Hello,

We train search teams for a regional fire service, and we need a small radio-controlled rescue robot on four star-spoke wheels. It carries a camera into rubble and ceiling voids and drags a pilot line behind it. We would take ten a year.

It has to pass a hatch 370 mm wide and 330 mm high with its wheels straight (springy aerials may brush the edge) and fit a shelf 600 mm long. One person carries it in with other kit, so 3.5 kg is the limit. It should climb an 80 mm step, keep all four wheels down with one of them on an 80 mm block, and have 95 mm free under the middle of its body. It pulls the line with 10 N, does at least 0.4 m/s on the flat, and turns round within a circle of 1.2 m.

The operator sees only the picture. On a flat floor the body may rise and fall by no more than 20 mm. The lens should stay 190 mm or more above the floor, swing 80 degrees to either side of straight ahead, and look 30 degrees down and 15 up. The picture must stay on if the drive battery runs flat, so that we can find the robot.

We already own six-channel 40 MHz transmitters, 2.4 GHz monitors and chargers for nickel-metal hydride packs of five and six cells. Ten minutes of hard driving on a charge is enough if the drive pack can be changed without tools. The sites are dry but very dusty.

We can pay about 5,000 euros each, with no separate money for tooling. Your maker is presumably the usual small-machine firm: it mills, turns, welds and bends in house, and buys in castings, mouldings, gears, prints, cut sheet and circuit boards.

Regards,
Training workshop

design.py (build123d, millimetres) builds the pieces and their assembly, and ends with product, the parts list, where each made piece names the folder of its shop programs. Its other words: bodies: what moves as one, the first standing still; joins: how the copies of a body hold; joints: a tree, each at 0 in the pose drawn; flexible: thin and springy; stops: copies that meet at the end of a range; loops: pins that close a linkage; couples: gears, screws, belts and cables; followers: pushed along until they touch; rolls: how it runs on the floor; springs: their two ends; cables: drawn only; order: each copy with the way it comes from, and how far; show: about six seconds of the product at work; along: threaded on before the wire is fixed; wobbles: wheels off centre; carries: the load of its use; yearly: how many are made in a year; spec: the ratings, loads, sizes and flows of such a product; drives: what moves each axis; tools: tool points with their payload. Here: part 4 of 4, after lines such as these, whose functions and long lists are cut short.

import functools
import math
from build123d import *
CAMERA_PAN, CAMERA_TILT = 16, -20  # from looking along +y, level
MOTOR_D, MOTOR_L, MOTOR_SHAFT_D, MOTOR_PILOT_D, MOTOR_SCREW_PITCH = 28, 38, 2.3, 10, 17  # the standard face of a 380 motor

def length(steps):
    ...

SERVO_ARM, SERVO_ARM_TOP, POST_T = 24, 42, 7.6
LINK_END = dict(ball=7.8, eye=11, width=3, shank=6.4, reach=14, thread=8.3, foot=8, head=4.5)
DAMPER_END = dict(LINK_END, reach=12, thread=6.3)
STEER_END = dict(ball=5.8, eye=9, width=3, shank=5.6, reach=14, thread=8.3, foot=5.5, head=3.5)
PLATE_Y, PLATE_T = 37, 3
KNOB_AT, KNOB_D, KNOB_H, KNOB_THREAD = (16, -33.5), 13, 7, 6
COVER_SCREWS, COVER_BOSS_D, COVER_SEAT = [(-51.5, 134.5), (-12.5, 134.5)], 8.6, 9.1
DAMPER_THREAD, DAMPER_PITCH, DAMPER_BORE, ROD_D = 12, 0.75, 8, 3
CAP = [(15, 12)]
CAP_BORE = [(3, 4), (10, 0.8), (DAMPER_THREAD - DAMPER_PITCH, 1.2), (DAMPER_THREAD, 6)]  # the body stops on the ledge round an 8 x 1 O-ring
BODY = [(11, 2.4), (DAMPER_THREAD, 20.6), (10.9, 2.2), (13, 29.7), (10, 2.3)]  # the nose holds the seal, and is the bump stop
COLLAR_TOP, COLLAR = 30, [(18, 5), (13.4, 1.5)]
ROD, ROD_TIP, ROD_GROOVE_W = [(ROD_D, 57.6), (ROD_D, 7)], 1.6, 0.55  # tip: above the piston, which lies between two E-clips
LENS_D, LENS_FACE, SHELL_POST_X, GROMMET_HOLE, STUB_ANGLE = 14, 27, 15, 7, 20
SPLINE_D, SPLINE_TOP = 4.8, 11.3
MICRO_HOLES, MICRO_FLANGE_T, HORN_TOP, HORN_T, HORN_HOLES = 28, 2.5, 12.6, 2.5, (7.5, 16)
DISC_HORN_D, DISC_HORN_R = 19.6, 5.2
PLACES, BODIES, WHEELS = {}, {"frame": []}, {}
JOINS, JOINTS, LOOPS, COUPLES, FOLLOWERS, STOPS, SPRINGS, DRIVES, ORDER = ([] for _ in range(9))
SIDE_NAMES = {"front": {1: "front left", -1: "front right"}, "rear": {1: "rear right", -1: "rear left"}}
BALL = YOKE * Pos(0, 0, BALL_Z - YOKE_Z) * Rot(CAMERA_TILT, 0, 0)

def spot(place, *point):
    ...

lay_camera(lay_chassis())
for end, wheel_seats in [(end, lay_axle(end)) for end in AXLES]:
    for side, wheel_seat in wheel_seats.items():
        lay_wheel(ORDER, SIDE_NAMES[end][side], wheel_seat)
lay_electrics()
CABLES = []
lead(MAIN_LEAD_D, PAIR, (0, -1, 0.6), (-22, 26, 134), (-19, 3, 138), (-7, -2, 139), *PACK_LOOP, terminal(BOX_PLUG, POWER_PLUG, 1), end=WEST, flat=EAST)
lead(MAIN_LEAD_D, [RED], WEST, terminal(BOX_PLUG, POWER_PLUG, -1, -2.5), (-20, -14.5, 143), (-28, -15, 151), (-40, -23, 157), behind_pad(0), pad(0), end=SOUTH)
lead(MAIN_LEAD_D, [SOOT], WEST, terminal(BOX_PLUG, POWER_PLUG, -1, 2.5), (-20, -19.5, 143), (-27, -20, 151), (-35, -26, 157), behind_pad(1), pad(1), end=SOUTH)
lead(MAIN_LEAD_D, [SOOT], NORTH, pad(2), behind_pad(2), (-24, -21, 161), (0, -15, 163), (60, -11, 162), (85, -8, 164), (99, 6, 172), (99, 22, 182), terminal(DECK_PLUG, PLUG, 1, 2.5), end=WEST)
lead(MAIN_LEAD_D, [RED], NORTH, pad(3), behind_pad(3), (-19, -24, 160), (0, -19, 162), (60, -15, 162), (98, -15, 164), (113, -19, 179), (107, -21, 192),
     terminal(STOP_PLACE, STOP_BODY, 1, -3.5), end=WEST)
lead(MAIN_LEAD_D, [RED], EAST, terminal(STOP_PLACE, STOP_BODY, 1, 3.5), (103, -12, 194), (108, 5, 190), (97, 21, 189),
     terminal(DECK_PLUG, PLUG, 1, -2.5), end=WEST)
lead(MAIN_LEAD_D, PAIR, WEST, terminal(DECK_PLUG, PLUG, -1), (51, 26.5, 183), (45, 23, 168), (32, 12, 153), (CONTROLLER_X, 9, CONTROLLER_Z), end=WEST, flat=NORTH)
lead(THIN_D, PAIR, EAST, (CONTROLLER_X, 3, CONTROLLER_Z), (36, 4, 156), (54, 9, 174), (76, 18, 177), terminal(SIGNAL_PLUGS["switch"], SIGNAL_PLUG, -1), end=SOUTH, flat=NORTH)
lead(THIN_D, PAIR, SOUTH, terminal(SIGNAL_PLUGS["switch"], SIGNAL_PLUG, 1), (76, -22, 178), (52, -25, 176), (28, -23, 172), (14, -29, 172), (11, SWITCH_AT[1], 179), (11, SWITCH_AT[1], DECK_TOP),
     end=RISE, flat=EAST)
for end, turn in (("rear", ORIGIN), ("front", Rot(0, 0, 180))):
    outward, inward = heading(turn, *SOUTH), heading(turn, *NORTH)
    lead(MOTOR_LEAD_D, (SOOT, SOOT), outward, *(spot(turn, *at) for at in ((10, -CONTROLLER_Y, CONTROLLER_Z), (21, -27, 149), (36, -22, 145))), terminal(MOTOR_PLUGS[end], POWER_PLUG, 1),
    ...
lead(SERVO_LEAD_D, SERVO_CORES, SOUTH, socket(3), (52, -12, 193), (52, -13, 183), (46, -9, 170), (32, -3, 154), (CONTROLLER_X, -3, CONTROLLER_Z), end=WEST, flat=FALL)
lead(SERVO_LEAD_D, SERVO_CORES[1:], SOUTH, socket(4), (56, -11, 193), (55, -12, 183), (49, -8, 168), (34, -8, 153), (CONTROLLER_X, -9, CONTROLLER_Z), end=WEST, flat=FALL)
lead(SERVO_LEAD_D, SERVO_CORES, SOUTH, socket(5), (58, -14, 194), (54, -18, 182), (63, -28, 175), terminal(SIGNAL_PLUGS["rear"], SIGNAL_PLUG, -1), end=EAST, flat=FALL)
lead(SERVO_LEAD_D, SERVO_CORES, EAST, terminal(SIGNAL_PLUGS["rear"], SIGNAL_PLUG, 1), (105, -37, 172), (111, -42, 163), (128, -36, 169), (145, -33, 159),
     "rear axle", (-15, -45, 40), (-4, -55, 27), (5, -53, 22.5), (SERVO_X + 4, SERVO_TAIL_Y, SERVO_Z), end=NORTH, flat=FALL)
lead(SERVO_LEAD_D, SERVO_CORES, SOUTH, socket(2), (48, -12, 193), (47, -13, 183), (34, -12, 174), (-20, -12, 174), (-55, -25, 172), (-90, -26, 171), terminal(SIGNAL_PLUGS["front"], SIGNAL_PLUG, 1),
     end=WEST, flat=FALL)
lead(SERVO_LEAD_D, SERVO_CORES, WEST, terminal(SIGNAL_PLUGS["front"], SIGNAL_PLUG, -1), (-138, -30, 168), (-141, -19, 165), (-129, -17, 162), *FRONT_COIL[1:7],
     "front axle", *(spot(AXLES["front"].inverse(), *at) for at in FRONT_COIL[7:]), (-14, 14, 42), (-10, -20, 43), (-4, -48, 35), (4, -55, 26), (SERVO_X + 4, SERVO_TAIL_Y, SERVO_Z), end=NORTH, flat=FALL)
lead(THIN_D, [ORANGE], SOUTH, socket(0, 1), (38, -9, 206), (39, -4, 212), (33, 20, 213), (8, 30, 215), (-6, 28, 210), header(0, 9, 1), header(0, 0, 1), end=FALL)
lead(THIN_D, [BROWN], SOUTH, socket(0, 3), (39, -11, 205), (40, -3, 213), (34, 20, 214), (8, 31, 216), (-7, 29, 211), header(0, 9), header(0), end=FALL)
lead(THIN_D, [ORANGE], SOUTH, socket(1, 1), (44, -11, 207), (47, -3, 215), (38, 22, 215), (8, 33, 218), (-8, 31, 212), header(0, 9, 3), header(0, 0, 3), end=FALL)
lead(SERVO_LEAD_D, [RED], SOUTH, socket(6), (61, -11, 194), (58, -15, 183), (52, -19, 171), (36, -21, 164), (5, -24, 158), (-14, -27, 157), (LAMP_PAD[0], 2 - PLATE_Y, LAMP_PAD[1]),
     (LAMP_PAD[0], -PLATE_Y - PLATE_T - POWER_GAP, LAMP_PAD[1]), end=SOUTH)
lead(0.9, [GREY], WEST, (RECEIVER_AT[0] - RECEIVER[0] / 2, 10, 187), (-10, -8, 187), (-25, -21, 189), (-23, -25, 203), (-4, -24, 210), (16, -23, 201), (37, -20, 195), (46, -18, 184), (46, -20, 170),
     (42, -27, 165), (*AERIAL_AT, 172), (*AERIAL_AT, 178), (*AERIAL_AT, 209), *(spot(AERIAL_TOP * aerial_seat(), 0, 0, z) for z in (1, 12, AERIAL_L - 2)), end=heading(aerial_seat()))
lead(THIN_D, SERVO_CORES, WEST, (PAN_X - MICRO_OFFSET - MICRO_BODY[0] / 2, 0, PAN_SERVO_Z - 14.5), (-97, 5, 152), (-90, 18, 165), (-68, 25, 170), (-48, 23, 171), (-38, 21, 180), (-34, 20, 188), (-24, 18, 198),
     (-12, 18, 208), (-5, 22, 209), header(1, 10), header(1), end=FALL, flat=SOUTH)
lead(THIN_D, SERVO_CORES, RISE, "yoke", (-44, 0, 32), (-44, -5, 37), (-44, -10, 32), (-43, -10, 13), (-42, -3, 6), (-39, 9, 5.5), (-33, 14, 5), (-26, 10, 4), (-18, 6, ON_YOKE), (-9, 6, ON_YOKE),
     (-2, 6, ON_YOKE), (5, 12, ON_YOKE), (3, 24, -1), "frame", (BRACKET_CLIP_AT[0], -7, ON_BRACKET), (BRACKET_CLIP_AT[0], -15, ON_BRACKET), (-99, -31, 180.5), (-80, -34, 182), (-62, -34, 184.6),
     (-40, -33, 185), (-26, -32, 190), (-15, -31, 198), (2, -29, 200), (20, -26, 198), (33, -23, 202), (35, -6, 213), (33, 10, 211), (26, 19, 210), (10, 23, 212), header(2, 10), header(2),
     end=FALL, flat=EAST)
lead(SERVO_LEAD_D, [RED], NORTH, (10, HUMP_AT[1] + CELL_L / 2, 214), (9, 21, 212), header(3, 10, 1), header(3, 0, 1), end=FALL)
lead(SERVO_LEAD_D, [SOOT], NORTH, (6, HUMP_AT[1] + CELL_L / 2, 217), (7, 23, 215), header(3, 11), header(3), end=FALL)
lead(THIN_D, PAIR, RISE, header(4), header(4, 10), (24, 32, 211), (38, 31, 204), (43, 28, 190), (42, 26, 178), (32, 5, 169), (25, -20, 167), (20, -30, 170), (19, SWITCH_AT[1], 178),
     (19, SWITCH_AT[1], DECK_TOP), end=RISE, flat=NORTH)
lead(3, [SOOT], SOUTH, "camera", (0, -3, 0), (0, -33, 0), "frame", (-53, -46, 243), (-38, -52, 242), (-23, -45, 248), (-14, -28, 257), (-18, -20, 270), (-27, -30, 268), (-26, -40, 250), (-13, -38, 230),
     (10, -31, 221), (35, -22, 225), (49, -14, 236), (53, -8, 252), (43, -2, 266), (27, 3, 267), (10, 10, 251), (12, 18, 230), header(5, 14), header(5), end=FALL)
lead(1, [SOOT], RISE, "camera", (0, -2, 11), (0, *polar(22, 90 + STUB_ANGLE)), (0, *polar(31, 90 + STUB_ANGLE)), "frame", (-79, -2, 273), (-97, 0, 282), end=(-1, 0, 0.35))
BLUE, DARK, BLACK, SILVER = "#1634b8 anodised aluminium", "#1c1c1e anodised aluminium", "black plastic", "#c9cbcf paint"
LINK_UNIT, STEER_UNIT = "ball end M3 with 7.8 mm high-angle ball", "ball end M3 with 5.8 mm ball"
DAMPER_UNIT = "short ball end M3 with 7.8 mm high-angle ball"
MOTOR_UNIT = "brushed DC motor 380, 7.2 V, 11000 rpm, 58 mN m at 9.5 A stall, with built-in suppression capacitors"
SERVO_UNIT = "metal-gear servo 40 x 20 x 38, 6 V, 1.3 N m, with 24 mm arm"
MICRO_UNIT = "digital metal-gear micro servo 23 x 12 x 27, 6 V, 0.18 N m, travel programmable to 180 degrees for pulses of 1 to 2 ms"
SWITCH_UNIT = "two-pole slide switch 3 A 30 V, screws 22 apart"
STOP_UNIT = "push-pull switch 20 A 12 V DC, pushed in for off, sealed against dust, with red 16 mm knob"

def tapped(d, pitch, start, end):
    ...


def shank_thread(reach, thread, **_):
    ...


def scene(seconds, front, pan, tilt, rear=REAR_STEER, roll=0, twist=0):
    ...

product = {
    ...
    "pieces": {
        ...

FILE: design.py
        "Motor plate": {"folder": "motor_plate", "material": "aluminium 5052-H32", "finish": DARK},
        "Motor case": {"folder": "motor_case", "material": "PA12", "finish": BLACK},
        "Gear case": {"folder": "gear_case", "material": "PA12", "finish": BLACK},
        "Knuckle": {"folder": "knuckle", "material": "PA12", "finish": BLACK},
        "Kingpin bush": {"folder": "kingpin_bush", "material": "brass C360", "finish": "brass"},
        "Axle guard": {"folder": "guard", "material": "PA12", "finish": BLACK},
        "Tie rod": {"folder": "tie_rod", "material": "aluminium 7075-T6", "finish": DARK},
        "Drag link": {"folder": "drag_link", "material": "aluminium 7075-T6", "finish": DARK},
        "Lower link": {"folder": "lower_link", "material": "aluminium 7075-T6", "finish": BLUE},
        "Upper link": {"folder": "upper_link", "material": "aluminium 7075-T6", "finish": BLUE},
        "Damper cap": {"folder": "damper_cap", "material": "aluminium 7075-T6", "finish": DARK, "threads": [tapped(DAMPER_THREAD, DAMPER_PITCH, (0, 0, length(CAP)), (0, 0, length(CAP_BORE[:3])))]},
        "Damper body": {"folder": "damper_body", "material": "aluminium 6061-T6", "finish": BLUE, "threads": [{**tapped(DAMPER_THREAD, DAMPER_PITCH, (0, 0, BODY[0][1]), (0, 0, length(BODY[:2]))), "male": True}]},
        "Spring collar": {"folder": "spring_collar", "material": "aluminium 6061-T6", "finish": BLUE, "threads": [tapped(DAMPER_THREAD, DAMPER_PITCH, (0, 0, 0), (0, 0, length(COLLAR)))]},
        "Rod guide": {"folder": "rod_guide", "material": "phosphor bronze", "finish": "bronze"},
        "Damper rod": {"folder": "damper_rod", "material": "stainless steel 303", "finish": "stainless steel", "threads": [{**tapped(ROD_D, 0.5, (0, 0, length(ROD)), (0, 0, length(ROD[:1]))), "male": True}]},
        "Damper piston": {"folder": "piston", "material": "acetal (POM)", "finish": "white plastic"},
        "Spring seat": {"folder": "spring_seat", "material": "aluminium 6061-T6", "finish": DARK},
        "Damper spring": {"folder": "spring", "material": "spring steel", "finish": "blackened steel"},
        "Rebound spring": {"folder": "rebound_spring", "material": "spring steel", "finish": "steel"},
        "Damper spacer": {"folder": "damper_spacer", "material": "aluminium 6061-T6", "finish": DARK},
        "Side plate": {"folder": "side_plate", "material": "aluminium 6061-T6", "finish": BLUE, "threads": [tapped(3, 0.5, (*at, 0), (*at, PLATE_T)) for at in COVER_SCREWS]},
        "Cross post": {"folder": "post", "material": "aluminium 6061-T6", "finish": BLUE},
        "Top rail": {"folder": "rail", "material": "aluminium 6061-T6", "finish": BLUE},
        "Battery box": {"folder": "battery_box", "material": "PA12", "finish": BLACK},
        "Battery door": {"folder": "battery_door", "material": "aluminium 5052-H32", "finish": DARK},
        "Camera bracket": {"folder": "camera_bracket", "material": "aluminium 5052-H32", "finish": BLUE},
        "Deck": {"folder": "deck", "material": "PC", "finish": "#2a211d plastic"},
        "Stop guard": {"folder": "stop_guard", "material": "PA12", "finish": BLACK},
        "Lead bobbin": {"folder": "bobbin", "material": "aluminium 6061-T6", "finish": "aluminium"},
        "Side cover": {"folder": "side_cover", "material": "PA12", "finish": BLACK},
        "Board carrier": {"folder": "board_carrier", "material": "PA12", "finish": BLACK},
        "Power board": {"folder": "power_board", "material": "FR4", "finish": "green plastic"},
        "Camera board": {"folder": "camera_board", "material": "FR4", "finish": "green plastic"},
        "Aerial post": {"folder": "aerial_post", "material": "aluminium 6061-T6", "finish": "aluminium"},
        "Aerial cap": {"folder": "aerial_cap", "material": "aluminium 6061-T6", "finish": BLUE},
        "Aerial tube": {"folder": "aerial_tube", "material": "PA6", "finish": "#8fd04a plastic"},
        "Pan carrier": {"folder": "pan_carrier", "material": "PA12", "finish": BLACK},
        "Pan hub": {"folder": "pan_hub", "material": "aluminium 6061-T6", "finish": "#2f9be0 anodised aluminium"},
        "Camera yoke": {"folder": "yoke", "material": "aluminium 5052-H32", "finish": "aluminium"},
        "Camera rear shell": {"folder": "rear_shell", "material": "PA12", "finish": SILVER},
        "Camera front shell": {"folder": "front_shell", "material": "PA12", "finish": SILVER},
        "Tilt link": {"folder": "tilt_link", "material": "aluminium 5052-H32", "finish": "aluminium"},
        "Pivot bush": {"folder": "pivot_bush", "material": "brass C360", "finish": "brass"},
        "Crank bush": {"folder": "crank_bush", "material": "brass C360", "finish": "brass"},
        "Screw M3x6": {"bought": "ISO7380 M3x6", "finish": "blackened steel"},
        "Screw M3x8": {"bought": "ISO7380 M3x8", "finish": "blackened steel"},
        "Screw M3x10": {"bought": "ISO7380 M3x10", "finish": "blackened steel"},
        "Screw M3x12": {"bought": "ISO7380 M3x12", "finish": "blackened steel"},
        "Screw M3x14": {"bought": "ISO7380 M3x14", "finish": "blackened steel"},
        "Screw M3x16": {"bought": "ISO7380 M3x16", "finish": "blackened steel"},
        "Screw M3x20": {"bought": "ISO7380 M3x20", "finish": "blackened steel"},
        "Screw M3x25": {"bought": "ISO7380 M3x25", "finish": "zinc steel"},
        "Screw M3x30": {"bought": "ISO7380 M3x30", "finish": "blackened steel"},

        "Screw M3x35": {"bought": "ISO4762 M3x35", "finish": "blackened steel"},
        "Screw M2.5x5": {"bought": "ISO4762 M2.5x5", "finish": "blackened steel"},
        "Screw M2x4": {"bought": "ISO7045 M2x4", "finish": "zinc steel"},
        "Screw M2x5": {"bought": "ISO7045 M2x5", "finish": "zinc steel"},
        "Screw M2x8": {"bought": "ISO7045 M2x8", "finish": "zinc steel"},
        "Screw M2x16": {"bought": "ISO7045 M2x16", "finish": "zinc steel"},
        "Set screw M3x3": {"bought": "ISO4026 M3x3", "finish": "blackened steel"},
        "Stud M3x10": {"bought": "ISO4026 M3x10", "finish": "blackened steel"},
        "Stud M3x16": {"bought": "ISO4026 M3x16", "finish": "blackened steel"},
        "Tapping screw 2.9x13": {"bought": "TAPPING 2.9x13", "finish": "blackened steel"},
        "Tapping screw 2.9x9.5": {"bought": "TAPPING 2.9x9.5", "finish": "blackened steel"},
        "Tapping screw 2.2x9.5": {"bought": "TAPPING 2.2x9.5", "finish": "blackened steel"},
        "Tapping screw 2.2x6.5": {"bought": "TAPPING 2.2x6.5", "finish": "blackened steel"},
        "Thumb screw": {"bought": "knurled thumb screw M3 x 6 with 13 mm nylon head and locking patch", "material": "steel", "finish": BLACK, "grams": 1.6, "threads": [{**tapped(3, 0.5, (0, 0, 0), (0, 0, -KNOB_THREAD)), "male": True}]},
        "Lock nut M2": {"bought": "ISO10511 M2"},
        "Lock nut M3": {"bought": "ISO10511 M3", "finish": "blackened steel"},
        "Lock nut M4": {"bought": "ISO10511 M4", "finish": "blackened steel"},
        "Lock nut M5": {"bought": "ISO10511 M5", "finish": "blackened steel"},
        "Washer M5": {"bought": "ISO7089 M5"},
        "Insert M3": {"bought": "INSERT M3x4", "finish": "brass"},
        "Pin 3x10": {"bought": "hardened dowel pin ISO 8734 3 m6 x 10", "material": "bearing steel 100Cr6", "finish": "steel"},
        "Pin 3x14": {"bought": "hardened dowel pin ISO 8734 3 m6 x 14", "material": "bearing steel 100Cr6", "finish": "steel"},
        "E-clip": {"bought": "DIN6799 7"},
        "Piston clip": {"bought": "DIN6799 1.9"},
        "O-ring 3x1.5": {"bought": "ORING 3x1.5", "material": "rubber NBR"},
        "O-ring 8x1": {"bought": "ORING 8x1", "material": "rubber NBR"},
        "Bearing 684 outer ring": {"bought": "BEARING 684"},
        "Bearing 684 inner ring": {"bought": "BEARING 684"},
        "Bearing 688 outer ring": {"bought": "BEARING 688"},
        "Bearing 688 inner ring": {"bought": "BEARING 688"},
        "Bearing 6803 outer ring": {"bought": "BEARING 6803"},
        "Bearing 6803 inner ring": {"bought": "BEARING 6803"},
        "Link end": {"bought": LINK_UNIT, "material": "PA6", "finish": BLACK, "grams": 0.6, "threads": [shank_thread(**LINK_END)]},
        "Link ball": {"bought": LINK_UNIT, "material": "steel", "finish": "steel", "grams": 2},
        "Damper end": {"bought": DAMPER_UNIT, "material": "PA6", "finish": BLACK, "grams": 0.5, "threads": [shank_thread(**DAMPER_END)]},
        "Damper ball": {"bought": DAMPER_UNIT, "material": "steel", "finish": "steel", "grams": 2},
        "Steering end": {"bought": STEER_UNIT, "material": "PA6", "finish": BLACK, "grams": 0.4, "threads": [shank_thread(**STEER_END)]},
        "Steering ball": {"bought": STEER_UNIT, "material": "steel", "finish": "steel", "grams": 0.9},
        "Motor": {"bought": MOTOR_UNIT, "material": "steel", "finish": "blackened steel", "grams": 48, "threads": [tapped(2.5, 0.45, (0, s * MOTOR_SCREW_PITCH / 2, 0), (0, s * MOTOR_SCREW_PITCH / 2, -4)) for s in (1, -1)]},
        "Motor rotor": {"bought": MOTOR_UNIT, "material": "steel", "finish": "steel", "grams": 24},
        "Motor fuse": {"bought": "resettable PTC fuse 16 V, holds 2.5 A, trips at 4.7 A", "material": "PA6", "finish": "#b8862c plastic", "grams": 0.4},
        "Steering servo": {"bought": SERVO_UNIT, "material": "ABS", "finish": BLACK, "grams": 52},
        "Steering servo arm": {"bought": SERVO_UNIT, "material": "aluminium", "finish": DARK, "grams": 4, "threads": [tapped(3, 0.5, (SERVO_ARM, 0, SERVO_ARM_TOP), (SERVO_ARM, 0, SERVO_ARM_TOP - 4))]},
        "Micro servo": {"bought": MICRO_UNIT, "material": "PC", "finish": "#7a74b8 plastic", "grams": 9},
        "Micro servo spline": {"bought": MICRO_UNIT, "material": "brass", "finish": "brass", "grams": 0.5, "threads": [tapped(2, 0.4, (0, 0, SPLINE_TOP), (0, 0, SPLINE_TOP - 4))]},
        "Servo horn": {"bought": "splined double horn for micro servos, 4.8 x 21 teeth, tapped M2", "material": "aluminium", "finish": "aluminium", "grams": 1.5, "threads": [tapped(2, 0.4, (s * r, 0, HORN_TOP), (s * r, 0, HORN_TOP - HORN_T)) for r in HORN_HOLES for s in (1, -1)]},
        "Disc horn": {"bought": "splined disc horn for micro servos, 4.8 x 21 teeth, tapped M2", "material": "aluminium", "finish": "aluminium", "grams": 2, "threads": [tapped(2, 0.4, (0, s * DISC_HORN_R, HORN_TOP), (0, s * DISC_HORN_R, HORN_TOP - HORN_T)) for s in (1, -1)]},
        "Camera module": {"bought": "colour camera module with 2.4 GHz video transmitter, 5 V 0.5 W", "material": "FR4", "finish": BLACK, "grams": 16},
        "Camera grommet": {"bought": "push-in cable grommet for a 7 mm hole and a 3 mm lead", "material": "rubber", "finish": "black rubber", "grams": 0.4},
        "Drive battery": {"bought": "NiMH battery pack 7.2 V 1600 mAh, six 2/3A cells", "material": "PVC", "finish": BLACK, "grams": 140},
        "Camera battery": {"bought": "NiMH battery hump pack 6 V 1600 mAh, five 2/3A cells", "material": "PVC", "finish": "#b9d41e plastic", "grams": 115},
        "Foam pad": {"bought": "self-adhesive foam pad 36 x 20 x 8", "material": "foam", "finish": "black rubber", "grams": 0.5},
        "Cable tie": {"bought": "cable tie 3 x 100", "material": "PA6", "finish": BLACK, "grams": 0.3, "flexible": True},
        "Plug tie": {"bought": "cable tie 3 x 60", "material": "PA6", "finish": "white plastic", "grams": 0.2, "flexible": True},
        "Lead clip": {"bought": "self-adhesive clip for a flat lead 5 mm wide", "material": "PA6", "finish": BLACK, "grams": 0.1},
        "Battery plug": {"bought": "keyed two-pole battery connector pair 20 A", "material": "PA6", "finish": "white plastic", "grams": 5},
        "Power plug": {"bought": "keyed two-pole connector pair XT30, 20 A", "material": "PA6", "finish": BLACK, "grams": 2},
        "Signal plug": {"bought": "keyed three-pole connector pair 3 A", "material": "PA6", "finish": "white plastic", "grams": 0.7},
        "Servo plug": {"bought": "keyed three-pole servo plug 3 A", "material": "PA6", "finish": BLACK, "grams": 0.3},
        "Speed controller": {"bought": "two-channel brushed speed controller 7.2 V, each channel limited to 5.5 A, with drag brake and 6 V 5 A supply", "material": "aluminium", "finish": BLACK, "grams": 26},
        "Receiver": {"bought": "six-channel 40 MHz radio receiver with fail-safe, 6 V", "material": "ABS", "finish": "#1a2a8c plastic", "grams": 14},
        "Main switch": {"bought": SWITCH_UNIT, "material": "PA6", "finish": BLACK, "grams": 5},
        "Main switch slider": {"bought": SWITCH_UNIT, "material": "PA6", "finish": BLACK, "grams": 0.3},
        "Stop switch": {"bought": STOP_UNIT, "material": "PA6", "finish": BLACK, "grams": 22},
        "Stop knob": {"bought": STOP_UNIT, "material": "PA6", "finish": "red plastic", "grams": 3},
        "Board spacer": {"bought": "nylon spacer 3.2 x 6 x 8", "material": "PA6", "finish": "white plastic", "grams": 0.2},
        "Light pipe": {"bought": "light pipe 3 x 11.5", "material": "PC", "finish": "red plastic", "grams": 0.1},
        "Tow swivel": {"bought": "snap swivel with ring, 45 mm, 300 N", "material": "stainless steel", "finish": "stainless steel", "grams": 2},
    },
    "bodies": BODIES,
    "joins": JOINS,
    "joints": JOINTS,
    "loops": LOOPS,
    "couples": COUPLES,
    "followers": FOLLOWERS,
    "stops": STOPS,
    "springs": SPRINGS,
    "drives": DRIVES,
    "tools": [{"on": "Camera module-1", "at": spot(BALL, 0, LENS_FACE, 0), "payload_kg": 0}],  # the camera itself is the payload
    "rolls": {"along": [-1, 0, 0], "wheels": [WHEELS[name] for name in SIDE_NAMES["rear"].values()], "driven_by": "rear left wheel", "wobbles": True},
    "carries": [{"on": ["Axle guard-2"], "newtons": 10, "way": [1, 0, 0]}],  # the pilot line's pull
    "cables": CABLES,
    "order": ORDER,
    "show": [scene(1.1, front=25, rear=-25, pan=165, tilt=15), scene(0.8, front=0, pan=90, tilt=0), scene(1.8, roll=630, front=0, pan=90, tilt=0),
             scene(1.1, roll=735, front=0, pan=90, tilt=-35, twist=18), scene(1.4, roll=1050, front=0, pan=CAMERA_PAN, tilt=CAMERA_TILT)],
    "spec": {"grams": 2845, "volts": 7.2},
}
